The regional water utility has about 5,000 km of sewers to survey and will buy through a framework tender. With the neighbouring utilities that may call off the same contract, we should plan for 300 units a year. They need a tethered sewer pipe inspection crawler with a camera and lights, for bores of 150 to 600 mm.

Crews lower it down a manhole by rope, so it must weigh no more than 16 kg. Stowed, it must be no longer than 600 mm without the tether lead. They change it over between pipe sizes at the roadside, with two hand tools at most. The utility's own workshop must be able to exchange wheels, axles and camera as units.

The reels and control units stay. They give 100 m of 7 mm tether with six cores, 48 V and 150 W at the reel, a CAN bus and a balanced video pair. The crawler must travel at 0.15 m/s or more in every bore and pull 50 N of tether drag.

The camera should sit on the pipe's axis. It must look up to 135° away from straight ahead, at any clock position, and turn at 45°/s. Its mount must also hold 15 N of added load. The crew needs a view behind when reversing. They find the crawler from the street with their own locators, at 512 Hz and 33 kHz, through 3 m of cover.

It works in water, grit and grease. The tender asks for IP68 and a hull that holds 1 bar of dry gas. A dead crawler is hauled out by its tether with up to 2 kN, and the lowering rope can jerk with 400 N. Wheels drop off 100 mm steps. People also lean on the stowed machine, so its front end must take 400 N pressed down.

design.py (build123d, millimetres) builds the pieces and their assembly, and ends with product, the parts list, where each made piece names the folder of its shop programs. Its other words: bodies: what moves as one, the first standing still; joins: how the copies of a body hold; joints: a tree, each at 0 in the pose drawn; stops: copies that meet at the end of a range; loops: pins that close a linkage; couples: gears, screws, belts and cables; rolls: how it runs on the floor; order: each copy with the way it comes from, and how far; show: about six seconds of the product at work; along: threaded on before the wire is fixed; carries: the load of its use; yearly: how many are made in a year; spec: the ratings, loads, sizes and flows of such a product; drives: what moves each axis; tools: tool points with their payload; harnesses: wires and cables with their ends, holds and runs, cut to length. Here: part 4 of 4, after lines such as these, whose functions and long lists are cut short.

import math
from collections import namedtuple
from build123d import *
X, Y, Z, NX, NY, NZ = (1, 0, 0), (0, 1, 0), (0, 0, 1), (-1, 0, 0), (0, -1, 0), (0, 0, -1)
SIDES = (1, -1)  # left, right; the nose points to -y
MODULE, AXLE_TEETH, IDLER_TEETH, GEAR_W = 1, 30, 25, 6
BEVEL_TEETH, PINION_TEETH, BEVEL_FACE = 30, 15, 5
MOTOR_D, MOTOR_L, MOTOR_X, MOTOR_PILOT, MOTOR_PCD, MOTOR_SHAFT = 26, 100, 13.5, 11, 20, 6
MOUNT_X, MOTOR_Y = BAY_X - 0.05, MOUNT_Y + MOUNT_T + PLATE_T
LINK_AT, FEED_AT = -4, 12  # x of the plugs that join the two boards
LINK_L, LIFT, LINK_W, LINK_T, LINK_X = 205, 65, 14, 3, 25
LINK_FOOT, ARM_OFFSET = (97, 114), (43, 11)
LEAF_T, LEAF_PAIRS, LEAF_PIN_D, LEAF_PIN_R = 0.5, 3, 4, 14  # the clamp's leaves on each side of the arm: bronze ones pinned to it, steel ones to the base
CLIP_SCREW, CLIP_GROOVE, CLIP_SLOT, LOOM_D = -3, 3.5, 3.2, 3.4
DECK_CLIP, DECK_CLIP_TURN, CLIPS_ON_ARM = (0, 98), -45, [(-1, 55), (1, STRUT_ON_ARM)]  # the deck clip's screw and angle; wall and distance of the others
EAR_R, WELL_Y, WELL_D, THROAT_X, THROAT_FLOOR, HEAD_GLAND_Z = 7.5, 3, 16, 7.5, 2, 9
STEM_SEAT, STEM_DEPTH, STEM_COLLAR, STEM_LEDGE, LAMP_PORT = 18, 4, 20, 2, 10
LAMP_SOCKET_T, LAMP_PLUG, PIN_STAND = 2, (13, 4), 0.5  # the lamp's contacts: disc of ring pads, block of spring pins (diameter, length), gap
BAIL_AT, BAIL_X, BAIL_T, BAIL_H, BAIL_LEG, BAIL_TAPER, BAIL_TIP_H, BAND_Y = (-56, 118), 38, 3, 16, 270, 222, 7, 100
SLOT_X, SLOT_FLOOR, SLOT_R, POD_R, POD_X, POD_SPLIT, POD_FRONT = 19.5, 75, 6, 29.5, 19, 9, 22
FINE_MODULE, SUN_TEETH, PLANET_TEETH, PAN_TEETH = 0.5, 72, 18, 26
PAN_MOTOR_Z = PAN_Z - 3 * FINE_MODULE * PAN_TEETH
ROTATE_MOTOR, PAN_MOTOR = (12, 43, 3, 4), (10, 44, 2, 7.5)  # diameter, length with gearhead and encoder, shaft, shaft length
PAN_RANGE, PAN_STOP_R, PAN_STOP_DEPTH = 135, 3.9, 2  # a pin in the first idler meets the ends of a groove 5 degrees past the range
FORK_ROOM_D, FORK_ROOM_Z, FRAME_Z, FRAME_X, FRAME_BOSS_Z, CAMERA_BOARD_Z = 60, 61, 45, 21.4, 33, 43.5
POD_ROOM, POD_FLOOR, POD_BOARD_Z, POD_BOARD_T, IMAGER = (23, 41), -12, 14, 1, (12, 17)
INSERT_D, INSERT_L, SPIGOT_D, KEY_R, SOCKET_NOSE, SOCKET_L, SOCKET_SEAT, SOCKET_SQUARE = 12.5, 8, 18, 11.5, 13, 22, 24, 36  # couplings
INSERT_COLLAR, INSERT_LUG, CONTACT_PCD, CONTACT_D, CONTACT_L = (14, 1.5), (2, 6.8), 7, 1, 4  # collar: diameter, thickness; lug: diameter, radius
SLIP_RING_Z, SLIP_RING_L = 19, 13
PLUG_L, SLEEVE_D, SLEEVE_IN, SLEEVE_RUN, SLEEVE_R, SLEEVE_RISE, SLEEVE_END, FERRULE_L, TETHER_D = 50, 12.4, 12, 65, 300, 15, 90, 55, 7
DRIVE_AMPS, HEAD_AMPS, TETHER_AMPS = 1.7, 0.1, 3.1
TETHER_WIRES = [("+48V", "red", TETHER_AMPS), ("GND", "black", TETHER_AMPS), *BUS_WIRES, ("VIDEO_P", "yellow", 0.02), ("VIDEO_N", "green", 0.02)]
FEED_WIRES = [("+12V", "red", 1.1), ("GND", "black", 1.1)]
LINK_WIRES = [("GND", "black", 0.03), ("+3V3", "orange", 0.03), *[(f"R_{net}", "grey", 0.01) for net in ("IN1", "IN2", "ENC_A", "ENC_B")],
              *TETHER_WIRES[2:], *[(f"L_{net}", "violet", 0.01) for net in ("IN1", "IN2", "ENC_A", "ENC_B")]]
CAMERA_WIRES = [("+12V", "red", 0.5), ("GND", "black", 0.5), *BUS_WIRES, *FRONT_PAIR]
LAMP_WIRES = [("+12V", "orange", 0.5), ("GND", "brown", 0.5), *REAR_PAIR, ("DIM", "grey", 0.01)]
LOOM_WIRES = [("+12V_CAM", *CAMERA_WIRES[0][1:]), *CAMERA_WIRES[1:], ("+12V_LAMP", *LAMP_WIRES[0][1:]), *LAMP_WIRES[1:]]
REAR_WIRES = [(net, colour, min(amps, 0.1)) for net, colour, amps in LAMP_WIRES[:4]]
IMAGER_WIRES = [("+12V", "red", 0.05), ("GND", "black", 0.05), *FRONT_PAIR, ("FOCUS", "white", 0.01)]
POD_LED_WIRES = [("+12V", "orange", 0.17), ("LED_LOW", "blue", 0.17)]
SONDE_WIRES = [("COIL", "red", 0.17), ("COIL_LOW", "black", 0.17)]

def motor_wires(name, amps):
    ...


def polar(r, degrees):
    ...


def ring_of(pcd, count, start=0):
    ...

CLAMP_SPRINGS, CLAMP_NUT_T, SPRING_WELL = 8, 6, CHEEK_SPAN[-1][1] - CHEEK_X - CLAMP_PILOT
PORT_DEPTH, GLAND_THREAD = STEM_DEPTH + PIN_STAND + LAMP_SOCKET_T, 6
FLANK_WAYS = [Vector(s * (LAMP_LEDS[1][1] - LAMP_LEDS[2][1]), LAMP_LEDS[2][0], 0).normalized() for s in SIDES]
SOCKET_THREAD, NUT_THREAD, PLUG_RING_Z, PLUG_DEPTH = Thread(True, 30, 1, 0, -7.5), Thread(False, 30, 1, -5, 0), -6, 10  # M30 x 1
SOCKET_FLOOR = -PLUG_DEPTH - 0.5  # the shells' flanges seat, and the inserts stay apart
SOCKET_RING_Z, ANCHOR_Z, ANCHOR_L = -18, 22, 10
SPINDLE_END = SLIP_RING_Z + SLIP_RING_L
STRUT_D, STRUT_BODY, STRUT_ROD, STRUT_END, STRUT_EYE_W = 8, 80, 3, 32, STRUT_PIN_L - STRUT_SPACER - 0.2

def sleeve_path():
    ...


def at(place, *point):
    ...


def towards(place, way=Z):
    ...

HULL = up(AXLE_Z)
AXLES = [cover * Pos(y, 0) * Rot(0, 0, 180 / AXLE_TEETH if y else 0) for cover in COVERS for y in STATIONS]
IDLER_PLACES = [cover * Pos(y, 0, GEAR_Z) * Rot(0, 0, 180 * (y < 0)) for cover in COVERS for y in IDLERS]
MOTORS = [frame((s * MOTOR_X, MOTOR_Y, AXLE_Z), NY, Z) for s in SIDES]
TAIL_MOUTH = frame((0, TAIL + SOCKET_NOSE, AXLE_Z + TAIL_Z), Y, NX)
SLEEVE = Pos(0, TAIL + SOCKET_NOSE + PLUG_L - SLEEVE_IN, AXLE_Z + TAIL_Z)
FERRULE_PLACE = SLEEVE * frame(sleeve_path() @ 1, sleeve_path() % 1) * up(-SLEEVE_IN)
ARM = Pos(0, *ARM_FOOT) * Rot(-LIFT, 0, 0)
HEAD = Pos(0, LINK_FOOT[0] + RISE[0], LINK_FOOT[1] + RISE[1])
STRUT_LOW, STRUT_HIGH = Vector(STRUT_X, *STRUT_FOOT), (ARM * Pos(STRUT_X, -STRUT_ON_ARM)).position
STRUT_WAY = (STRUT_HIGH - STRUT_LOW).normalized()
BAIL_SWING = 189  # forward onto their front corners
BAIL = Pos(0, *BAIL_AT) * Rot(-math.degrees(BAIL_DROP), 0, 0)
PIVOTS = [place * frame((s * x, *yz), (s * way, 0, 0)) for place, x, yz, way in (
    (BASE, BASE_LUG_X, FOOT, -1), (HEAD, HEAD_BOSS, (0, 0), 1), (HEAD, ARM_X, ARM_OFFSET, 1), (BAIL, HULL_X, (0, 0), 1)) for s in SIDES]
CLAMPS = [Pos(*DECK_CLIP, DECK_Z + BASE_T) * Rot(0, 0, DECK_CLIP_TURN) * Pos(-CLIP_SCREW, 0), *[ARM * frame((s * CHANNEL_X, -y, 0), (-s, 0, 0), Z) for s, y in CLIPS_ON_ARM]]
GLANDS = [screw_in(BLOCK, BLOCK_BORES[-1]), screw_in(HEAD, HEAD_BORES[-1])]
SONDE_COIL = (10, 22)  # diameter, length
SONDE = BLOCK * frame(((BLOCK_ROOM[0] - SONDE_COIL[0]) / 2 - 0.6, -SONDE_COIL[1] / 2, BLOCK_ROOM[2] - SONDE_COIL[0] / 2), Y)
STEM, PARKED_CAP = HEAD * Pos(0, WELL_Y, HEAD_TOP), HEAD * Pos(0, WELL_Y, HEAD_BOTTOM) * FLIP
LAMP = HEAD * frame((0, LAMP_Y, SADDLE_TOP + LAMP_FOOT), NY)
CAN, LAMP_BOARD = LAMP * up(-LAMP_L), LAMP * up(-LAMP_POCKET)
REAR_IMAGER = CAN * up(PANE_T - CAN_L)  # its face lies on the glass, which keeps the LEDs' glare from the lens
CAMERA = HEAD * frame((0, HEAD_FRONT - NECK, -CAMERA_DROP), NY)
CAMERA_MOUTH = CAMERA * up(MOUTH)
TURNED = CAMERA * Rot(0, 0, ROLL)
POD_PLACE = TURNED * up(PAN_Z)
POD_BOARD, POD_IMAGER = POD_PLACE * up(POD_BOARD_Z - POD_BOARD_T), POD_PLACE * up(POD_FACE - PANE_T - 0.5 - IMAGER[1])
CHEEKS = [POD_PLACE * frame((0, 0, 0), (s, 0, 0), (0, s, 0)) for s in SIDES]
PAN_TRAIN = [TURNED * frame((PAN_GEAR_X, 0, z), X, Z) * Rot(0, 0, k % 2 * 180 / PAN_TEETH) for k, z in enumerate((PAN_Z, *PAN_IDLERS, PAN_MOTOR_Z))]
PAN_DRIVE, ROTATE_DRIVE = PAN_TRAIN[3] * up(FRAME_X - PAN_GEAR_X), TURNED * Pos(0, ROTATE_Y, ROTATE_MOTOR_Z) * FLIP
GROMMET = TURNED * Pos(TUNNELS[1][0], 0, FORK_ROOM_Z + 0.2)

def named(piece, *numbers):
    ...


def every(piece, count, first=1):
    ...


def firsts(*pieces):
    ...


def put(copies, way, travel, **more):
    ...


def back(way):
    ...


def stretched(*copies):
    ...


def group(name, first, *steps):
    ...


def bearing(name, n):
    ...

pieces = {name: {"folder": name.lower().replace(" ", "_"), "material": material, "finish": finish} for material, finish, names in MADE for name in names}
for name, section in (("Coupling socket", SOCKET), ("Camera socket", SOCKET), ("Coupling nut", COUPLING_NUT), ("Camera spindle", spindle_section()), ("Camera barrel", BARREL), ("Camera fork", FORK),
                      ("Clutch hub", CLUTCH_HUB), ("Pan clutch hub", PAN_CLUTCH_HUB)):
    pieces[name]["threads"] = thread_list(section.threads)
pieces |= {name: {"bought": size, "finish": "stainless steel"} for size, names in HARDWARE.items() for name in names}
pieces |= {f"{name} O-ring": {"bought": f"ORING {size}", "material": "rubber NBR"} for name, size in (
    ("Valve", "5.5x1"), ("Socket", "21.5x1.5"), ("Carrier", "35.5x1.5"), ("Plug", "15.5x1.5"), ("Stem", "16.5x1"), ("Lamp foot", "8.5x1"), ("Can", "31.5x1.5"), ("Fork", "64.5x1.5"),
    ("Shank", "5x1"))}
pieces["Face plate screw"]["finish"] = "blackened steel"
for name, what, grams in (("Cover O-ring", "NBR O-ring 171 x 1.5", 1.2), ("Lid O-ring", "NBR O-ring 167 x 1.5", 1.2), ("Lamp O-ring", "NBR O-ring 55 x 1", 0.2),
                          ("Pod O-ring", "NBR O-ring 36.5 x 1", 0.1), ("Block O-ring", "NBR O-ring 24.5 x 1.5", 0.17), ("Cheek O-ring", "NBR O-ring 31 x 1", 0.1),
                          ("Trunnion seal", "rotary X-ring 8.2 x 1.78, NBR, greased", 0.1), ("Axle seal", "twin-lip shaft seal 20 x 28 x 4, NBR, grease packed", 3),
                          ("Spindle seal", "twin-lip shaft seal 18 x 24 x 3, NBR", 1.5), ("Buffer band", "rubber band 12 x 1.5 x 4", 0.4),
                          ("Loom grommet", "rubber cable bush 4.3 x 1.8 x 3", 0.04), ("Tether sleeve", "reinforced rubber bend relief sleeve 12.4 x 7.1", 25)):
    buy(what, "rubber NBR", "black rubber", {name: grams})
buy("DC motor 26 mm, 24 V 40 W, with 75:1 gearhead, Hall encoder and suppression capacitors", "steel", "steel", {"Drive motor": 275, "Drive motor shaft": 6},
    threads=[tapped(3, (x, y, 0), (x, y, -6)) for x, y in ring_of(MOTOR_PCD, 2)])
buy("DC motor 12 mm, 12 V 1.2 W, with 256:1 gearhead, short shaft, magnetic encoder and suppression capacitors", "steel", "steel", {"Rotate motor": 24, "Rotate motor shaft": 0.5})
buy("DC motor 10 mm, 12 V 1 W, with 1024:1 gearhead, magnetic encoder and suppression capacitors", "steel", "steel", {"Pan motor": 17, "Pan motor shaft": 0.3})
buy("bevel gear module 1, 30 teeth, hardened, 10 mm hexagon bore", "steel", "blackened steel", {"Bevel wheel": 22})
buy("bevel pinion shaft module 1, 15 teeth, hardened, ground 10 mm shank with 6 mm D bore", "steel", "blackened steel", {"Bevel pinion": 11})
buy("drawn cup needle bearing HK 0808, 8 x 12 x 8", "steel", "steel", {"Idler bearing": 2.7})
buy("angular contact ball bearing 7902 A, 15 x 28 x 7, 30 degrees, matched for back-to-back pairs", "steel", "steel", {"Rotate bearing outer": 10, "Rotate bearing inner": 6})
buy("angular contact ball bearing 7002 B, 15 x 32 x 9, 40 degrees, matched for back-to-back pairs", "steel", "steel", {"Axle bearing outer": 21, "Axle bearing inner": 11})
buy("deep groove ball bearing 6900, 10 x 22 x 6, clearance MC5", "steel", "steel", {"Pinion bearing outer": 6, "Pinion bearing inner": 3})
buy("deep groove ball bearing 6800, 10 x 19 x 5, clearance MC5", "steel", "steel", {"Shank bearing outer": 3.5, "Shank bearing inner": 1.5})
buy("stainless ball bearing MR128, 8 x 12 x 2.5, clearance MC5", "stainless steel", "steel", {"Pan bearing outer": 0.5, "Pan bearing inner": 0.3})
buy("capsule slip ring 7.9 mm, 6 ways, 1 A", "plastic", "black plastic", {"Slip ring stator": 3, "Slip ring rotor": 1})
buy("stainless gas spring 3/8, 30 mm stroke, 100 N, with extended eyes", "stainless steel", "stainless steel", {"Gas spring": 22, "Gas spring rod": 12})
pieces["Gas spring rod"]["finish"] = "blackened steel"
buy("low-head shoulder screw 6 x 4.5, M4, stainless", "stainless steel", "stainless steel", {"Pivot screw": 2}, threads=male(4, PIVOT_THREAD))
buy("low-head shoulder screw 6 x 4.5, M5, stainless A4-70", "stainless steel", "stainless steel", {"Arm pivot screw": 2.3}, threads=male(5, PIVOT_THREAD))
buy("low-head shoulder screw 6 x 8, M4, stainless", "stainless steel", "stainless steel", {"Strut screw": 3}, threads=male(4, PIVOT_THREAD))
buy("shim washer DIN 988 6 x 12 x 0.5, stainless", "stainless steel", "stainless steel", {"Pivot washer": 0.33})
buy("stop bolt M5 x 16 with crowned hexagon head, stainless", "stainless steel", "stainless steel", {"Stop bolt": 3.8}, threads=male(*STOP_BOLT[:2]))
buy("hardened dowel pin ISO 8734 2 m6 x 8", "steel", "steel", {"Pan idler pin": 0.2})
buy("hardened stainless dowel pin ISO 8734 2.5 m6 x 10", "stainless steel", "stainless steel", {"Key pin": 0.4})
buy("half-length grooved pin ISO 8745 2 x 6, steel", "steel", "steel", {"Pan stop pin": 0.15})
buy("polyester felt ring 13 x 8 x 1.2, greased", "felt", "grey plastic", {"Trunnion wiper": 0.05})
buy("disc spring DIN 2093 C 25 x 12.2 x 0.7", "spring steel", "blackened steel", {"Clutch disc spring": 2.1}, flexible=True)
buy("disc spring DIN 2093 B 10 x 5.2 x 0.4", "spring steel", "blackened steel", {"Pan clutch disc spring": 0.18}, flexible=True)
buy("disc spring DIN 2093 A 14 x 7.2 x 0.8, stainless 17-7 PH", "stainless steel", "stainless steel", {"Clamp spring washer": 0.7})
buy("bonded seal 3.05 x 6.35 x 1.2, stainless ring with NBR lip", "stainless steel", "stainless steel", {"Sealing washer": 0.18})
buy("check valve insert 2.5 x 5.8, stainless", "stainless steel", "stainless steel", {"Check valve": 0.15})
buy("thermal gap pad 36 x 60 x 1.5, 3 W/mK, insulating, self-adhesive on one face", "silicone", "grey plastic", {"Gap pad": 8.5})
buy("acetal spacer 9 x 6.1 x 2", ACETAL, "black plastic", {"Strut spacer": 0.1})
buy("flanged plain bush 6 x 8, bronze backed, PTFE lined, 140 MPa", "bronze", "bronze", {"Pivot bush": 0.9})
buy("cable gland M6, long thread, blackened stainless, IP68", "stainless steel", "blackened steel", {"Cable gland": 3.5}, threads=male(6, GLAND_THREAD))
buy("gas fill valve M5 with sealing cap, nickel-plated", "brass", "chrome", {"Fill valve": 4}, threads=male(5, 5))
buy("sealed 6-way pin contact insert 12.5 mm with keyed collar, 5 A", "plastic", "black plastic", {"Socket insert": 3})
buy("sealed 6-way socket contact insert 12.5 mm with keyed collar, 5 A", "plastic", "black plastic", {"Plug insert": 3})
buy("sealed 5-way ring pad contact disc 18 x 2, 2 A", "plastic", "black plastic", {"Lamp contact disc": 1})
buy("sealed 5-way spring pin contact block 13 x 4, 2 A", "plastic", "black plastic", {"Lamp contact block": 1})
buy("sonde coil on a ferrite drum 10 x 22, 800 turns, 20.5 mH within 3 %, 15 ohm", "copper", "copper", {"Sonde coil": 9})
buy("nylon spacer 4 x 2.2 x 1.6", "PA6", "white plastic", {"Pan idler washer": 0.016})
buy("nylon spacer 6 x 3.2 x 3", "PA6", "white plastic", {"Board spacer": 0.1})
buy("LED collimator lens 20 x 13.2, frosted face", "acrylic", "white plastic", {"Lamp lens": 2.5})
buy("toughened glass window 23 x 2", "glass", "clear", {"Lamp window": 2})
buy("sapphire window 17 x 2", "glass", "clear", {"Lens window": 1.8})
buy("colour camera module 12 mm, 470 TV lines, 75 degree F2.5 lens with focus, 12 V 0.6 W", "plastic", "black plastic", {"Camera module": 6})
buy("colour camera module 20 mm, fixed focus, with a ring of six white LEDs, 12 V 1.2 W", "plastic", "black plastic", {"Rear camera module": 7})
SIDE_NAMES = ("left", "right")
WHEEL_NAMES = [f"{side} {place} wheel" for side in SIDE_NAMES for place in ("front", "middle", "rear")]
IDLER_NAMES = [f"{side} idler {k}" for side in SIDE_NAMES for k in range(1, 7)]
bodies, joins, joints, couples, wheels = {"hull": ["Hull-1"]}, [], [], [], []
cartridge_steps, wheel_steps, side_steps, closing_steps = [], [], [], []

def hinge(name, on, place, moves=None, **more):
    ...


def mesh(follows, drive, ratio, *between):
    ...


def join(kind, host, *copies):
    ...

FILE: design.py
for n, (name, place) in enumerate(zip(WHEEL_NAMES, AXLES), 1):
    out, middle = towards(place), "middle" in name
    m = (n + 1) // 3 if middle else n - (n + 1) // 3
    shaft, wheel_hub, tyre = (f"{piece}-{m}" for piece in (("Drive axle", "Small hub", "Small tyre") if middle else ("Stub axle", "Wide hub", "Tyre")))
    ring_screws = every("Ring screw", 3, 3 * m - 2)
    bodies[name] = [shaft, wheel_hub, tyre, *every("Axle bearing inner", 2, 2 * n - 1), *([f"Bevel wheel-{m}"] if middle else [f"Tyre ring-{m}", *ring_screws]),
                    *(f"{piece}-{n}" for piece in ("Axle gear", "Gear retainer", "Gear screw", "Wheel lock", "Wheel screw"))]
    hinge(name, "hull", place)
    wheels += [] if middle else [[name, tyre]]
    join("press", f"Bearing carrier-{n}", f"Axle seal-{n}", *every("Axle bearing outer", 2, 2 * n - 1))
    join("glue", wheel_hub, tyre)
    cartridge_steps.append(group(f"cartridge {n}", f"Bearing carrier-{n}", put(f"Axle seal-{n}", back(out), 25), put(bearing("Axle", 2 * n), back(out), 20),
                                 put(shaft, out, 50), put(bearing("Axle", 2 * n - 1), back(out), 35), stretched(f"Carrier O-ring-{n}")))
    wheel_steps += [group(name, wheel_hub, put(tyre, out, 35), *([] if middle else [put(f"Tyre ring-{m}", out, 10), put(ring_screws, out, 15)])),
                    put(f"@{name}", out, 30), put(f"Wheel lock-{n}", out, 85), put(f"Wheel screw-{n}", out, 90)]

for k, (side, s) in enumerate(zip(SIDE_NAMES, SIDES)):
    n, out, (front, middle, rear) = k + 1, (s, 0, 0), WHEEL_NAMES[3 * k:3 * k + 3]
    idlers = range(6 * k + 1, 6 * k + 7)
    for i in idlers:
        bodies[IDLER_NAMES[i - 1]] = [f"Idler gear-{i}", f"Idler bearing-{i}"]
        hinge(IDLER_NAMES[i - 1], "hull", IDLER_PLACES[i - 1])
        join("press", f"Idler gear-{i}", f"Idler bearing-{i}")
        join("press", f"Side cover-{n}", f"Idler pin-{i}")
        side_steps.append(group(f"idler {i}", f"Idler gear-{i}", put(f"Idler bearing-{i}", out, 10)))
    axle_gears = [(wheel, f"Axle gear-{j}", AXLE_TEETH) for j, wheel in enumerate((front, middle, rear), 3 * k + 1)]
    idler_gears = [(IDLER_NAMES[i - 1], f"Idler gear-{i}", IDLER_TEETH) for i in idlers]
    train = [axle_gears[0], *idler_gears[2::-1], axle_gears[1], *idler_gears[3:], axle_gears[2]]
    for a, b in zip(train, train[1:]):
        mesh(b[0], a[0], -a[2] / b[2], b[1], a[1])
    bodies[f"{side} motor"] = [f"Drive motor shaft-{n}", f"Bevel pinion-{n}", f"Pinion bearing inner-{n}", f"Shank bearing inner-{n}"]
    for outer, inner in (bearing("Pinion", n), bearing("Shank", n)):
        join("press", "Motor mount-1", outer)
        join("press", f"Bevel pinion-{n}", inner)
    hinge(f"{side} motor", "hull", MOTORS[k], axis=list(Y))
    mesh(f"{side} motor", middle, -s * BEVEL_TEETH / PINION_TEETH, f"Bevel pinion-{n}", f"Bevel wheel-{n}")
    join("press", "Hull-1", *every("Cover dowel", 2, 2 * k + 1))
    side_steps.append(group(
        f"{side} side", f"Side cover-{n}", put(named("Idler pin", *idlers), back(out), 10), *[put(f"@cartridge {3 * k + j}", out, 35) for j in (1, 2, 3)],
        put(every("Carrier screw", 9, 9 * k + 1), out, 30), put(every("Axle gear", 3, 3 * k + 1), back(out), 25), *[put(f"@idler {i}", back(out), 15) for i in idlers],
        put(f"Bevel wheel-{n}", back(out), 20), put(every("Gear retainer", 3, 3 * k + 1), back(out), 10), put(every("Gear screw", 3, 3 * k + 1), back(out), 15)))
    closing_steps += [put(every("Wall screw", 4, 4 * k + 1), out, 20), put(every("Cover dowel", 2, 2 * k + 1), out, 10), put(f"Cover O-ring-{n}", out, 10),
                      put(f"@{side} side", out, 30), put(every("Cover screw", 12, 12 * k + 1), out, 20)]

AHEAD, ASTERN = towards(CAMERA), back(towards(CAMERA))
LEFT_CHEEK, RIGHT_CHEEK = (towards(c) for c in CHEEKS)
bodies |= {
    "rear arm": ["Rear arm-1", "Strut screw-2", "Strut spacer-2", *every("Arm pivot screw", 2), *named("Cable clamp", 2, 3), *every("Long cable clamp screw", 2),
                 *named("Pivot washer", 5, 6), *every("Friction washer", 2 * LEAF_PAIRS), *every("Clamp pin", 2)],
    "left link": ["Front link-1", *named("Pivot bush", 1, 3)],
    "right link": ["Front link-2", *named("Pivot bush", 2, 4)],
    "gas spring": ["Gas spring-1"],
    "gas spring rod": ["Gas spring rod-1"],
    "lowering arm": ["Lowering arm-1", *named("Pivot bush", 7, 8), *every("Buffer band", 2)],
    "carrier": [*firsts("Camera carrier", "Camera socket", "Lamp contact disc", "Port cap", "Lamp saddle", "Lamp stem", "Lamp contact block", "Sealing washer", "Lamp foot O-ring", "Lamp body",
                        "Lamp bezel", "Lamp O-ring", "Lamp bezel screw", "Lamp board", "Rear camera can", "Can O-ring", "Rear camera module", "Camera spindle", "Sun gear",
                        "Clutch hub", "Clutch disc spring", "Clutch nut", "Slip ring stator", "Stop bolt", "Stop nut"),
                *(f"{piece}-2" for piece in ("Socket O-ring", "Socket insert", "Plug insert", "Plug O-ring", "Coupling nut", "Cable gland")),
                *(c for piece in ("Stem O-ring", "Port cap screw", "Lamp foot screw", "Lamp board screw", "Inner bezel screw", "Can set screw", "Rotate bearing inner") for c in every(piece, 2)),
                *every("Socket screw", 4, 5), *named("Key pin", 3, 4), *named("Pivot screw", 3, 4), *named("Pivot washer", 3, 4), *named("Pivot bush", 5, 6),
                *every("Saddle screw", 4), *every("Lamp lens", 3), *every("Lamp window", 4)],
    "camera head": [*firsts("Camera barrel", "Spindle seal", "Slip ring rotor", "Camera fork", "Fork O-ring", "Fill screw", "Loom grommet", "Motor frame", "Rotate motor", "Pan motor",
                            "Camera board", "Check valve"),
                    *(c for piece in ("Rotate bearing outer", "Frame screw", "Motor set screw", "Pan idler pin", "Pan idler washer", "Pan bearing outer", "Trunnion seal",
                                      "Cheek O-ring", "Cheek cover", "Fork bumper") for c in every(piece, 2)),
                    "Sealing washer-2", *every("Cheek screw", 12), *every("Bumper screw", 4), *every("Camera board screw", 3)],
    "pod": [*firsts("Camera pod", "Pod bezel", "Pod O-ring", "Pod board", "Camera module", "Gear trunnion", "Wire trunnion", "Lens window", "Face plate"), *every("Pod screw", 4),
            *(c for piece in ("Pod board screw", "LED window", "Face plate screw", "Pan bearing inner", "Shank O-ring", "Trunnion set screw", "Trunnion wiper") for c in every(piece, 2))],
    "rotate motor": firsts("Rotate motor shaft", "Rotate pinion"),
    "pan motor": firsts("Pan motor shaft", "Pan clutch hub", "Pan pinion", "Pan clutch disc spring", "Pan clutch nut"),
    "pan idler 1": firsts("Pan idler", "Pan stop pin"),
    "pan idler 2": ["Pan idler-2"]}

# Nearly folded, the head and 15 N more give 6.9 N m, of which the gas spring takes 1.5. Tightened to 2 N m, the clamp presses with 1.7 kN on ten faces (mean radii 7.5 and 6)
# and holds 11.5 N m wet and greasy. Its nut seats when the disc springs are at three quarters of their travel, 1.8 mm and 750 N. Slackened half a turn,
# they keep 3.7 N m of drag, against 2.3 of weight that the gas spring leaves at most, so the head stays where it is put.
hinge("elevator", "hull", ARM, "rear arm", range=[0, LIFT], holds_by=["Friction washer-1", "Clamp plate-1"])
hinge("elevator top", "rear arm", HEAD * Pos(0, *ARM_OFFSET), "carrier")
hinge("left link", "hull", PIVOTS[0])
hinge("right link", "hull", PIVOTS[1])
hinge("gas spring", "hull", Pos(STRUT_LOW))
joints.append({"name": "gas spring stroke", "type": "slide", "on": "gas spring", "moves": "gas spring rod", "at": list(STRUT_LOW + STRUT_WAY * STRUT_BODY), "axis": list(STRUT_WAY)})
hinge("lowering arm", "hull", BAIL, range=[0, BAIL_SWING], holds_by="hand")
hinge("camera rotate", "carrier", CAMERA, "camera head", axis=AHEAD)
hinge("rotate motor", "camera head", ROTATE_DRIVE, axis=AHEAD)
hinge("camera pan", "camera head", POD_PLACE, "pod", axis=LEFT_CHEEK, range=[-PAN_RANGE, PAN_RANGE])
mesh("rotate motor", "camera rotate", SUN_TEETH / PLANET_TEETH, "Rotate pinion-1", "Sun gear-1")
train = [("camera pan", "Gear trunnion-1"), ("pan idler 1", "Pan idler-1"), ("pan idler 2", "Pan idler-2"), ("pan motor", "Pan pinion-1")]
for a, b, place in zip(train, train[1:], PAN_TRAIN[1:]):
    hinge(b[0], "camera head", place, axis=LEFT_CHEEK)
    mesh(b[0], a[0], -1, b[1], a[1])

# Seals, grommet and bands are sold oversize for their seats, and drawn at their fitted size
join("press", "Front link-1", *named("Pivot bush", 1, 3))
join("press", "Front link-2", *named("Pivot bush", 2, 4))
join("press", "Camera carrier-1", *named("Pivot bush", 5, 6))
join("press", "Lowering arm-1", *named("Pivot bush", 7, 8), *every("Buffer band", 2))
join("press", "Motor mount-1", *every("Plate dowel", 2))
join("press", "Rear arm-1", *every("Clamp pin", 2))
join("press", "Elevator base-1", "Clamp pin-3", "Long clamp pin-1")
join("press", "Tether plug-1", *named("Key pin", 1, 2))
join("press", "Camera spindle-1", *named("Key pin", 3, 4))
join("press", "Camera barrel-1", "Spindle seal-1")
join("press", "Camera fork-1", "Loom grommet-1", *every("Pan idler pin", 2), *every("Pan bearing outer", 2))
join("press", "Pan idler-1", "Pan stop pin-1")
join("weld", "Deck lid-1", *every("Block post", 2))
# Retaining compound for rotate pinion, pan clutch hub, bearings and check valve; epoxy for inserts, lamp stem, anchor, slip ring, camera modules, coil and the lamp's windows, behind which is no gas fill;
# rubber cement for tyres and sleeve; silicone under the pod's windows.
# Screws in metal and the clutches' nuts take threadlocker; wheel and clamp screws, which the operator turns, have a nylon patch; screws in plastics go in dry.
# Glands are sealed on their threads; the sealants and the plug's potting are not drawn
join("glue", "Rotate motor shaft-1", "Rotate pinion-1")
join("glue", "Pan motor shaft-1", "Pan clutch hub-1")
join("glue", "Camera barrel-1", *every("Rotate bearing outer", 2))
join("glue", "Camera fork-1", "Check valve-1")
join("glue", "Coupling socket-1", "Socket insert-1")
join("glue", "Camera socket-1", "Socket insert-2")
join("glue", "Camera carrier-1", "Lamp contact disc-1")
join("glue", "Lamp stem-1", "Lamp contact block-1", "Lamp body-1")
join("glue", "Tether plug-1", "Plug insert-1", "Tether anchor-1", "Tether sleeve-1")
join("glue", "Ferrule-1", "Tether sleeve-1")
join("glue", "Camera spindle-1", "Plug insert-2", "Slip ring stator-1")
join("glue", "Deck block-1", "Sonde coil-1")
join("glue", "Motor cradle-1", "Gap pad-1")
join("glue", "Lamp bezel-1", *every("Lamp lens", 3), *every("Lamp window", 3))
join("glue", "Rear camera can-1", "Rear camera module-1", "Lamp window-4")
join("glue", "Pod bezel-1", "Camera module-1", "Lens window-1", *every("LED window", 2))


def bushes(*numbers):
    return [put(f"Pivot bush-{n}", back(towards(PIVOTS[n - 1])), 5) for n in numbers]


PIVOT_SCREWS = [*every("Pivot screw", 4), *every("Arm pivot screw", 2), *named("Pivot screw", 5, 6)]  # in the order of PIVOTS


def pivot_screws(*numbers):
    return [put(copy, towards(PIVOTS[n - 1]), 12) for n in numbers for copy in (f"Pivot washer-{n}", PIVOT_SCREWS[n - 1])]


order = [
    *cartridge_steps, *side_steps,
    group("motor plate", "Motor plate-1", *[put([f"Drive motor-{n}", f"Drive motor shaft-{n}"], Y, 25) for n in (1, 2)], put(every("Motor screw", 4), NY, 25)),
    group("motors", "Motor mount-1", put(every("Plate dowel", 2), Y, 10),
          *[put(what, way, 25) for n in (1, 2) for what, way in ((bearing("Pinion", n), NY), (f"Bevel pinion-{n}", NY), (bearing("Shank", n), Y))],
          put("@motor plate", Y, 20), put(every("Plate screw", 2), Y, 110)),
    *[group(name, shell, put(f"Socket insert-{n}", way, 25), stretched(f"Socket O-ring-{n}"))
      for n, name, shell, way in ((1, "tail", "Coupling socket-1", Y), (2, "camera socket", "Camera socket-1", NY))],
    {"put": ["Hull-1"]}, put("Ballast plate-1", NZ, 10), put(every("Ballast screw", 6), NZ, 15),
    put("@motors", Z, 55), put("Motor cradle-1", Z, 30), *closing_steps,

    put("@tail", Y, 15), put(every("Socket screw", 4), Y, 22), put("Valve O-ring-1", Y, 5), put("Fill valve-1", Y, 10),
    put(every("Board spacer", 6), Z, 30), put("Gap pad-1", Z, 20), put("Power board-1", Z, 20), put("Controller board-1", Z, 30), put([*every("Board screw", 6), *every("Short board screw", 2)], Z, 35),
    group("deck block", "Deck block-1", put("Sonde coil-1", NZ, 15), put("Cable gland-1", Y, 10), put("Block O-ring-1", NZ, 5)),
    group("deck", "Deck lid-1", put(every("Block post", 2), Z, 5), put("@deck block", Z, 20), put(firsts("Block washer", "Block strap"), Z, 12), put(every("Block screw", 2), Z, 10)),
    put("Lid O-ring-1", Z, 5), put("@deck", Z, 20), put(every("Lid screw", 10), Z, 12),
    group("elevator base", "Elevator base-1", put("Cable clamp-1", Z, 10), put("Cable clamp screw-1", NZ, 12)),
    put("@elevator base", Z, 10), put(every("Base screw", 4), Z, 15),
    group("arm", "Rear arm-1", put(named("Cable clamp", 2, 3), towards(ARM, NZ), 20), *[put(f"Long cable clamp screw-{n}", (s, 0, 0), 15) for n, (s, _) in enumerate(CLIPS_ON_ARM, 1)]),
    put("@arm", Z, 35), *[put(every(piece, 2 * LEAF_PAIRS), Y, 35) for piece in ("Friction washer", "Clamp plate")], put("Clamp sleeve-1", X, 45),
    put(named("Clamp pin", 1, 3), X, 25), put(["Clamp pin-2", "Long clamp pin-1"], NX, 25),
    *[put(c, NX, 12) for c in [*every("Clamp spring washer", CLAMP_SPRINGS), "Clamp nut-1"]], put("Clamp screw-1", X, 60),
    put(every("Strut spacer", 2), NX, 5), {"put": firsts("Gas spring", "Gas spring rod"), "path": [[-2, 0, 0], [0, 0, 30]]}, put(every("Strut screw", 2), NX, 18),
    group("port cap", "Port cap-1", stretched("Stem O-ring-2")),
    group("stop", "Stop bolt-1", put("Stop nut-1", NY, 12)),
    group("carrier", "Camera carrier-1", *bushes(5, 6), put("@stop", Y, 12), put("Cable gland-2", Y, 45), put("@camera socket", NY, 12), put(every("Socket screw", 4, 5), NY, 22),
          put("Lamp contact disc-1", Z, 10), put("@port cap", NZ, 10), put(every("Port cap screw", 2), NZ, 10)),
    put("@carrier", NY, 30), *pivot_screws(5, 6),
    group("left link", "Front link-1", *bushes(1, 3)), put("@left link", Z, 30),
    group("right link", "Front link-2", *bushes(2, 4)), put("@right link", Z, 30), *pivot_screws(3, 4),
    *[{"put": [f"Pivot {piece}-{n}"], "path": [[-s * out, 0, 0], [0, -25, 10]]} for n, s in enumerate(SIDES, 1) for piece, out in (("washer", 1), ("screw", 11))],
    group("lamp bezel", "Lamp bezel-1", put(every("Lamp lens", 3), AHEAD, 15), put(every("Lamp window", 3), AHEAD, 5)),
    group("lamp", "Lamp body-1", put("Lamp board-1", AHEAD, 15), put(every("Lamp board screw", 2), AHEAD, 15), put("Lamp O-ring-1", AHEAD, 5), put("@lamp bezel", AHEAD, 10),
          put("Sealing washer-1", AHEAD, 6), put("Lamp bezel screw-1", AHEAD, 25), put(every("Inner bezel screw", 2), ASTERN, 40)),
    group("stem", "Lamp stem-1", put("Lamp contact block-1", NZ, 8), stretched("Lamp foot O-ring-1")),
    group("saddle", "@lamp", put("@stem", NZ, 10), put("Lamp saddle-1", NZ, 15), put(every("Lamp foot screw", 2), NZ, 26), stretched("Stem O-ring-1")),
    put("@saddle", Z, 20), put(every("Saddle screw", 2), X, 12), put(every("Saddle screw", 2, 3), NX, 12),
    group("rear camera", "Rear camera can-1", put("Rear camera module-1", ASTERN, 22), put("Lamp window-4", ASTERN, 5), stretched("Can O-ring-1")),
    put("@rear camera", ASTERN, 35), *[put(f"Can set screw-{n}", towards(LAMP, way), 6) for n, way in enumerate(FLANK_WAYS, 1)],
    group("barrel", "Camera barrel-1", put("Spindle seal-1", AHEAD, 60), put(bearing("Rotate", 1), AHEAD, 60), put(bearing("Rotate", 2), AHEAD, 60)),
    group("camera", "Camera spindle-1", put(firsts("Slip ring stator", "Slip ring rotor"), AHEAD, 15), put("Plug insert-2", ASTERN, 10), stretched("Plug O-ring-2"),
          put(named("Key pin", 3, 4), ASTERN, 15),
          put("Coupling nut-2", AHEAD, 55), put("@barrel", AHEAD, 35), *[put(c, AHEAD, 45) for c in firsts("Clutch hub", "Sun gear", "Clutch disc spring", "Clutch nut")]),
    put("@camera", AHEAD, 15),
    group("pan clutch", "Pan clutch hub-1", *[put(c, RIGHT_CHEEK, 8) for c in firsts("Pan pinion", "Pan clutch disc spring", "Pan clutch nut")]),
    group("motor frame", "Motor frame-1", put(firsts("Rotate motor", "Rotate motor shaft"), AHEAD, 45), put(firsts("Pan motor", "Pan motor shaft"), RIGHT_CHEEK, 60),
          put("Motor set screw-1", LEFT_CHEEK, 20), put("Motor set screw-2", ASTERN, 8), put("Rotate pinion-1", ASTERN, 8), put("@pan clutch", LEFT_CHEEK, 10)),
    group("stop idler", "Pan idler-1", put("Pan stop pin-1", LEFT_CHEEK, 8)),
    *[group(f"trunnion {n}", trunnion, stretched(f"Shank O-ring-{n}")) for n, trunnion in enumerate(firsts("Gear trunnion", "Wire trunnion"), 1)],
    group("pod", "Camera pod-1", put("Trunnion wiper-1", LEFT_CHEEK, 5), put("Trunnion wiper-2", RIGHT_CHEEK, 5)),
    group("fork", "Camera fork-1", stretched(*every("Trunnion seal", 2)), put("Check valve-1", ASTERN, 25), put("Sealing washer-2", AHEAD, 50), put("Fill screw-1", AHEAD, 50), put("@pod", AHEAD, 50),
          *[put(what, way, 25) for n, way in ((1, LEFT_CHEEK), (2, RIGHT_CHEEK)) for what in (bearing("Pan", n), f"@trunnion {n}")],
          put(every("Trunnion set screw", 2), AHEAD, 15), put("Pan idler-2", ASTERN, 30), put("@stop idler", LEFT_CHEEK, 15), put(every("Pan idler pin", 2), LEFT_CHEEK, 15),
          put(every("Pan idler washer", 2), LEFT_CHEEK, 10), put("Loom grommet-1", ASTERN, 20),
          put("@motor frame", ASTERN, 20), put(every("Frame screw", 2), ASTERN, 25), put("Camera board-1", ASTERN, 30), put(every("Camera board screw", 3), ASTERN, 10)),
    group("pod bezel", "Pod bezel-1", put("Camera module-1", ASTERN, 15), put("Pod board-1", ASTERN, 15), put(every("Pod board screw", 2), ASTERN, 15),
          put(["Lens window-1", *every("LED window", 2)], AHEAD, 5)),
    group("head", "@fork", stretched("Fork O-ring-1"), put("Pod O-ring-1", AHEAD, 12), put("@pod bezel", AHEAD, 20), put(every("Pod screw", 4), AHEAD, 20),
          put("Face plate-1", AHEAD, 10), put(every("Face plate screw", 2), AHEAD, 10),
          *[put(what, way, 12) for n, way in ((1, LEFT_CHEEK), (2, RIGHT_CHEEK)) for what in (f"Cheek O-ring-{n}", f"Cheek cover-{n}", every("Cheek screw", 6, 6 * n - 5))],
          put(every("Fork bumper", 2), AHEAD, 12), put(every("Bumper screw", 4), AHEAD, 15)),
    put("@head", AHEAD, 45),
    group("lowering arm", "Lowering arm-1", stretched(*every("Buffer band", 2)), *bushes(7, 8)), {"put": ["@lowering arm"], "path": [[0, 0, 30], [0, 240, 0]]}, *pivot_screws(7, 8),
    put("Pivot nut-1", NX, 4), put("Pivot nut-2", X, 4),
    group("plug shell", "Tether plug-1", put(named("Key pin", 1, 2), NY, 15), put("Tether anchor-1", NY, 35)),
    group("tether", "Plug insert-1", put("@plug shell", Y, 10), put("Coupling nut-1", Y, 60), stretched("Plug O-ring-1"), put("Tether sleeve-1", Y, 15),
          put("Ferrule-1", towards(FERRULE_PLACE), 15)),
    put("@tether", Y, 15), *wheel_steps]

# ---------------------------------------------------------------- wiring
# Rails
#   48 V 4 A     control unit > tether > tail socket > power board J1: 5 A fuse, series diode, TVS; 2.6 A at rated load, 3.1 A with both drives at their limit
#   24 V 5 A     power board U1, for both drive bridges
#   12 V 1.1 A   power board U2, 2 A fuse > feed > controller board: a 0.75 A electronic fuse each > elevator loom > camera, lamp
#   3.3 V        a regulator each on the controller board (also for the drive encoders) and the camera board
# Loads
#   drive motors, 1.7 A, limited to 2 A: power board U3, U4, by the motor leads; their encoders reach the controller by the link
#   rotate and pan motors, 0.1 A: camera board U4, by the motor leads, which also carry their encoders
#   pod LEDs: camera board Q1, by the pod loom; lamp: lamp board Q1, dimmed by the controller over the elevator loom
#   sonde coil: a half bridge on the controller board, in series resonance at 33 kHz or, switched, at 512 Hz, where 0.17 A give 0.06 A m2, or 220 pT at 3 m
#   inclination, pressure and temperature sensors sit on the controller board and on the camera board
#   both cameras: each video is twisted with a return of its own, which meets ground only inside its camera module and carries no lamp or motor current. The controller board
#   switches both poles and takes their difference, then drives a pair up to the control unit's floating 100 ohm input; commands come by CAN bus
# Stop: the button on the control unit cuts the 48 V, and the controller stops the drives when the bus falls silent.
# There are no brakes: the bridges short the windings behind 150:1 of gearing, also by themselves when the motors charge their rail: to 6.4 V with the 48 V off, to 30 V with it on.
# Pan finds its zero at its stops; rotate finds upright by the camera board's accelerometer.
# Of the tether's 100 m (2.7 ohm there and back, 8.4 V lost at 3.1 A) only the crawler's end is drawn; reel, control unit, firmware and the leads' marking sleeves are left out

def on_board(name, ref, **more):
    return {"board": f"{name} board-1", "ref": ref, **more}


def lead(copy, place, point, way, by="lead", pitch=0.8, **more):
    return {"on": copy, "by": by, "at": at(place, *point), "out": towards(place, way), "row": towards(place, Y if way[0] else X), "pitch": pitch, **more}


def cups(copy, place, z, way):
    """Solder cups on the back of a contact insert."""
    return {"on": copy, "by": "solder", "at": at(place, 0, 0, z), "out": towards(place, way), "pins": {str(k): at(place, *p, z) for k, p in enumerate(ring_of(CONTACT_PCD, 6), 1)}}


def grip(copy, place, point, way):
    return {"by": copy, "at": at(place, *point), "along": towards(place, way)}


def points(place, *way):
    return [at(place, *p) for p in way]


def strands(wires, size, power=None, to="b", first=1):
    return [[net, f"a.{k + first}", f"{to}.{k + 1}", f"AWG{power if power and amps > 0.5 else size} PTFE {colour}", amps] for k, (net, colour, amps) in enumerate(wires)]


def harness(name, after, a, b, length, way, wires):
    return {"name": name, "after": after, "ends": {"a": a, "b": b}, "runs": [["a", length, *way, "b"]], "wires": wires}


TETHER_END, TETHER_WAY = (0, 885, 231), (0, *polar(1, 16))
harnesses = [
    {"name": "Tether", "after": "Plug insert-1",
     "ends": {"plug": cups("Plug insert-1", TAIL_MOUTH, INSERT_L - PLUG_DEPTH, Z), "reel": {"by": "open", "at": TETHER_END, "out": back(TETHER_WAY)}},
     "holds": {"anchor": grip("Tether anchor-1", TAIL_MOUTH, (0, 0, ANCHOR_Z - 2), Z), "ferrule": grip("Ferrule-1", FERRULE_PLACE, (0, 0, FERRULE_L - 10), Z),
               **{f"sleeve {k}": grip("Tether sleeve-1", SLEEVE, sleeve_path() @ (k / 10), sleeve_path() % (k / 10)) for k in (1, 3, 5, 7)}},
     "runs": [["plug", 21.1, "anchor", 41.4, "sleeve 1", 46.7, "sleeve 3", 46.7, "sleeve 5", 46.7, "sleeve 7", 103.1, "ferrule", 428, "reel"]],
     "cables": [{"kind": "2x1.5 + 2x2x0.14 orange PUR robot cable, twisted and screened pairs, with aramid strain member", "d": TETHER_D, "from": "plug", "to": "reel",
                 "cores": [[net, str(k), str(k), f"{colour} {1.5 if amps > 1 else 0.14} mm2", amps] for k, (net, colour, amps) in enumerate(TETHER_WIRES, 1)]}]},
    harness("Inlet", "Power board-1", cups("Socket insert-1", TAIL_MOUTH, SOCKET_FLOOR - INSERT_L, NZ), on_board("Power", "J1"), 40, [], strands(TETHER_WIRES, 26, 20)),
    *[harness(f"{side.title()} motor lead", "Power board-1", lead(f"Drive motor-{n}", HULL, (s * MOTOR_X, MOTOR_Y + MOTOR_L, 0), Y, pitch=1.2),
              on_board("Power", f"J{n + 1}", keyed="each lead reaches only its own side"), 50, points(HULL, (s * 14.5, 143, 9), (s * 16, 137, 20)), strands(motor_wires(side[0].upper(), DRIVE_AMPS), 28, 24))
      for n, (side, s) in enumerate(zip(SIDE_NAMES, SIDES), 1)],
    harness("Link", "Board screw-1", on_board("Power", "J4"), on_board("Controller", "J1"), 50, points(HULL, (LINK_AT, 0, 23), (LINK_AT, -15, 24)), strands(LINK_WIRES, 28)),
    harness("Feed", "Board screw-1", on_board("Power", "J5"), on_board("Controller", "J4"), 50, points(HULL, (FEED_AT, 0, 23), (FEED_AT, -15, 25)), strands(FEED_WIRES, 24)),
    harness("Sonde lead", "Board screw-1", lead("Sonde coil-1", SONDE, (0, SONDE_COIL[0] / 2, 3), Y), on_board("Controller", "J3"), 70,
            points(HULL, (-13, -35, 28), (-20, -34, 20), (-22, -44, 19), (-18, -53, 25)), strands(SONDE_WIRES, 30)),
    # One round, water-blocked cable: the glands seal on its jacket, which ends inside the deck block and inside the carrier
    {"name": "Elevator loom", "after": "Board screw-1",
     "ends": {"a": on_board("Controller", "J2", fitted_in_place=True), "b": cups("Socket insert-2", CAMERA_MOUTH, SOCKET_FLOOR - INSERT_L, NZ),
              "lamp": lead("Lamp contact disc-1", STEM, (0, -3, -PORT_DEPTH), NZ, "solder", 1.8),
              **{name: {"by": "strip", "at": at(place, 0, 0, -GLAND_THREAD - 1), "along": towards(place), "body": body}
                 for name, place, body in zip(("low", "high"), GLANDS, ("hull", "carrier"))}},
     "holds": {"deck": grip("Cable gland-1", GLANDS[0], (0, 0, 4), Z), "head": grip("Cable gland-2", GLANDS[1], (0, 0, 4), Z),
               **{f"clamp {n}": grip(f"Cable clamp-{n}", place, (CLIP_GROOVE, 0, CLIP_SLOT / 2), Y) for n, place in enumerate(CLAMPS, 1)}},
     "runs": [["a", 75, *points(HULL, (4, -52, 25), (-4, -38, 20), (-14, -28, 27), (-17.5, -22, 36)), "low"],
              ["low", 11, "deck", 101, "clamp 1", 96, [12, 122, 122], "clamp 2", 81.4, "clamp 3", 99, "head", 11, "high"],
              ["high", 34, *points(HEAD, (0, 5, 0)), "b"], ["high", 34, *points(HEAD, (-3, 3, -2)), "lamp"]],
     "cables": [{"kind": "11x0.08 black PUR robot cable, ETFE cores with three twisted pairs, water-blocked", "d": LOOM_D, "from": "low", "to": "high",
                 "cores": [[net, str(k), str(k), colour, amps] for k, (net, colour, amps) in enumerate(LOOM_WIRES, 1)]}],
     "wires": strands(LOOM_WIRES, 28, to="low") + [
         [net if net == far else f"{net}>{far}", f"high.{k}", pin, f"AWG28 PTFE {colour}", amps] for k, ((net, colour, amps), (far, pin)) in enumerate(zip(
             LOOM_WIRES, [(w[0], f"{end}.{n}") for end, wires in (("b", CAMERA_WIRES), ("lamp", LAMP_WIRES)) for n, w in enumerate(wires, 1)]), 1)]},
    harness("Lamp lead", "@stem", lead("Lamp contact block-1", STEM, (0, 0, LAMP_PLUG[1] - STEM_DEPTH), Z, "solder", 1.1), on_board("Lamp", "J1", fitted_in_place=True), 36,
            points(HEAD, (0, WELL_Y, 31), (-3, 8, 41)), strands(LAMP_WIRES, 28)),
    harness("Rear camera lead", "Lamp board screw-1", lead("Rear camera module-1", REAR_IMAGER, (0, 0, IMAGER[1]), Z), on_board("Lamp", "J2"), 80,
            points(CAN, (-7, 3, -12), (-2, 9, -5), (8, 3, 2)), strands(REAR_WIRES, 30)),
    harness("Stator lead", "Slip ring stator-1", cups("Plug insert-2", CAMERA_MOUTH, INSERT_L - PLUG_DEPTH, Z), lead("Slip ring stator-1", CAMERA, (0, 0, SLIP_RING_Z), NZ), 39, [],
            strands(CAMERA_WIRES, 30)),
    # The head's supply ends in a latching JST GH plug, which enters none of the JST SH sockets of motors and pod
    harness("Rotor lead", "Clutch nut-1", lead("Slip ring rotor-1", TURNED, (0, 0, SPINDLE_END + 1), Z), on_board("Camera", "J1"), 75,
            points(TURNED, (1, -6, 37.5), (8, -18, 31), (20, -10, 27), (22, 4, 27)), strands(CAMERA_WIRES, 30)),
    harness("Rotate motor lead", "Camera board screw-1", lead("Rotate motor-1", ROTATE_DRIVE, (0, ROTATE_MOTOR[0] / 2, 8 - ROTATE_MOTOR[1]), Y), on_board("Camera", "J2", keyed="red sleeve"), 66,
            points(TURNED, (-4, 8, 57), (-14, 7.5, 53), (-24, 5, 46), (-23, 6, 36), (-16, 8, 32.5)), strands(motor_wires("ROT", HEAD_AMPS), 32)),
    harness("Pan motor lead", "Camera board screw-1", lead("Pan motor-1", TURNED, (FRAME_X - PAN_MOTOR[1] + 4, 0, PAN_MOTOR_Z - PAN_MOTOR[0] / 2), NZ), on_board("Camera", "J3", keyed="blue sleeve"), 40,
            points(TURNED, (-23, -4, 44.5), (-24, -5.5, 36), (-16, -6, 31)), strands(motor_wires("PAN", HEAD_AMPS), 32)),
    {"name": "Pod loom", "after": "Camera board screw-1",
     "ends": {"a": on_board("Camera", "J4", keyed="white sleeve", fitted_in_place=True), "b": lead("Camera module-1", POD_IMAGER, (-2, 2, 0), NZ),
              "leds": on_board("Pod", "J1", fitted_in_place=True)},
     "holds": {"cheek": grip("Loom grommet-1", GROMMET, (0, 0, 1.5), Z)},
     "runs": [["a", 53, *points(TURNED, (-21, 0, 31), (-26, 0, 38)), "cheek"],
              ["cheek", 97, *points(POD_PLACE, (-28, 2, -15), (-29, 1, -5), (-24, 0.7, 0), (-12, 0.7, 0), (-4, 8, -2), (3, 13, -7), (2, 5, -7)), "b"],
              ["cheek", 90, *points(POD_PLACE, (-28, -2, -15), (-29, -1, -5), (-24, -0.9, 0), (-12, -0.9, 0), (0, -3, -6), (6, -10, -7), (1, -13, -1)), "leds"]],
     "wires": strands(IMAGER_WIRES, 32) + strands(POD_LED_WIRES, 32, to="leds", first=len(IMAGER_WIRES) + 1)}]

product = {
    "name": "Sewer pipe inspection crawler robot",
    "yearly": 300,
    "pieces": pieces, "bodies": bodies, "joins": joins, "joints": joints, "couples": couples, "order": order, "harnesses": harnesses,
    "loops": [{"between": ["left link", "carrier"], "at": at(PIVOTS[2], 0, 0, 2), "axis": X}, {"between": ["right link", "carrier"], "at": at(PIVOTS[3], 0, 0, 2), "axis": X},
              {"between": ["gas spring rod", "rear arm"], "at": list(STRUT_HIGH), "axis": X}],
    "stops": [{"joint": "elevator", "at": 0, "between": ["Rear arm-1", "Elevator base-1"]}, {"joint": "elevator", "at": LIFT, "between": ["Rear arm-1", "Block screw-2"]},
              *[{"joint": "lowering arm", "at": end, "between": ["Lowering arm-1", "Side cover-1"]} for end in (0, BAIL_SWING)]],
    "rolls": {"along": NY, "wheels": wheels},
    "drives": [*[{"joint": f"{side} front wheel", "by": [f"Drive motor-{n}", f"Drive motor shaft-{n}"], "rated": 3.5, "peak": 6.5, "speed": 210} for n, side in enumerate(SIDE_NAMES, 1)],
               {"joint": "camera rotate", "by": firsts("Rotate motor", "Rotate motor shaft"), "rated": 0.3, "peak": 0.5, "speed": 45},
               {"joint": "camera pan", "by": firsts("Pan motor", "Pan motor shaft"), "rated": 0.15, "peak": 0.2, "speed": 45}],
    "tools": [{"on": "Pod bezel-1", "at": at(POD_PLACE, 0, 0, POD_FRONT), "payload_kg": 0}],
    "carries": [{"on": ["Camera carrier-1"], "newtons": 15}],
    "spec": {"grams": 12500,
             "volts": 48, "watts": 150, "ip": 68, "use": "outdoor, wet",
             "loads": [{"on": "Tether plug-1", "newtons": 2000, "way": Y, "at": at(TAIL_MOUTH, 0, 0, ANCHOR_Z)},  # pulled out of a pipe by its tether
                       {"on": "Lowering arm-1", "newtons": 400, "way": towards(BAIL, Y), "at": at(BAIL, 0, BAIL_LEG + BAIL_X, (BAIL_H - BAIL_TIP_H) / 2)},  # a jerk of the rope
                       {"in": "Hull-1", "bar": 1}]},
    "show": [{"light": True, "seconds": 0.3}, {"move": {"roll": 300}, "seconds": 1.5}, {"move": {"camera pan": 100}, "seconds": 0.8},
             {"move": {"camera rotate": 360}, "seconds": 1.5}, {"move": {"camera pan": 0, "elevator": LIFT}, "seconds": 1.2},
             {"move": {"lowering arm": 90}, "seconds": 0.6}, {"move": {"lowering arm": 0}, "seconds": 0.5}, {"move": {"elevator": 0}, "seconds": 0.8}],
}
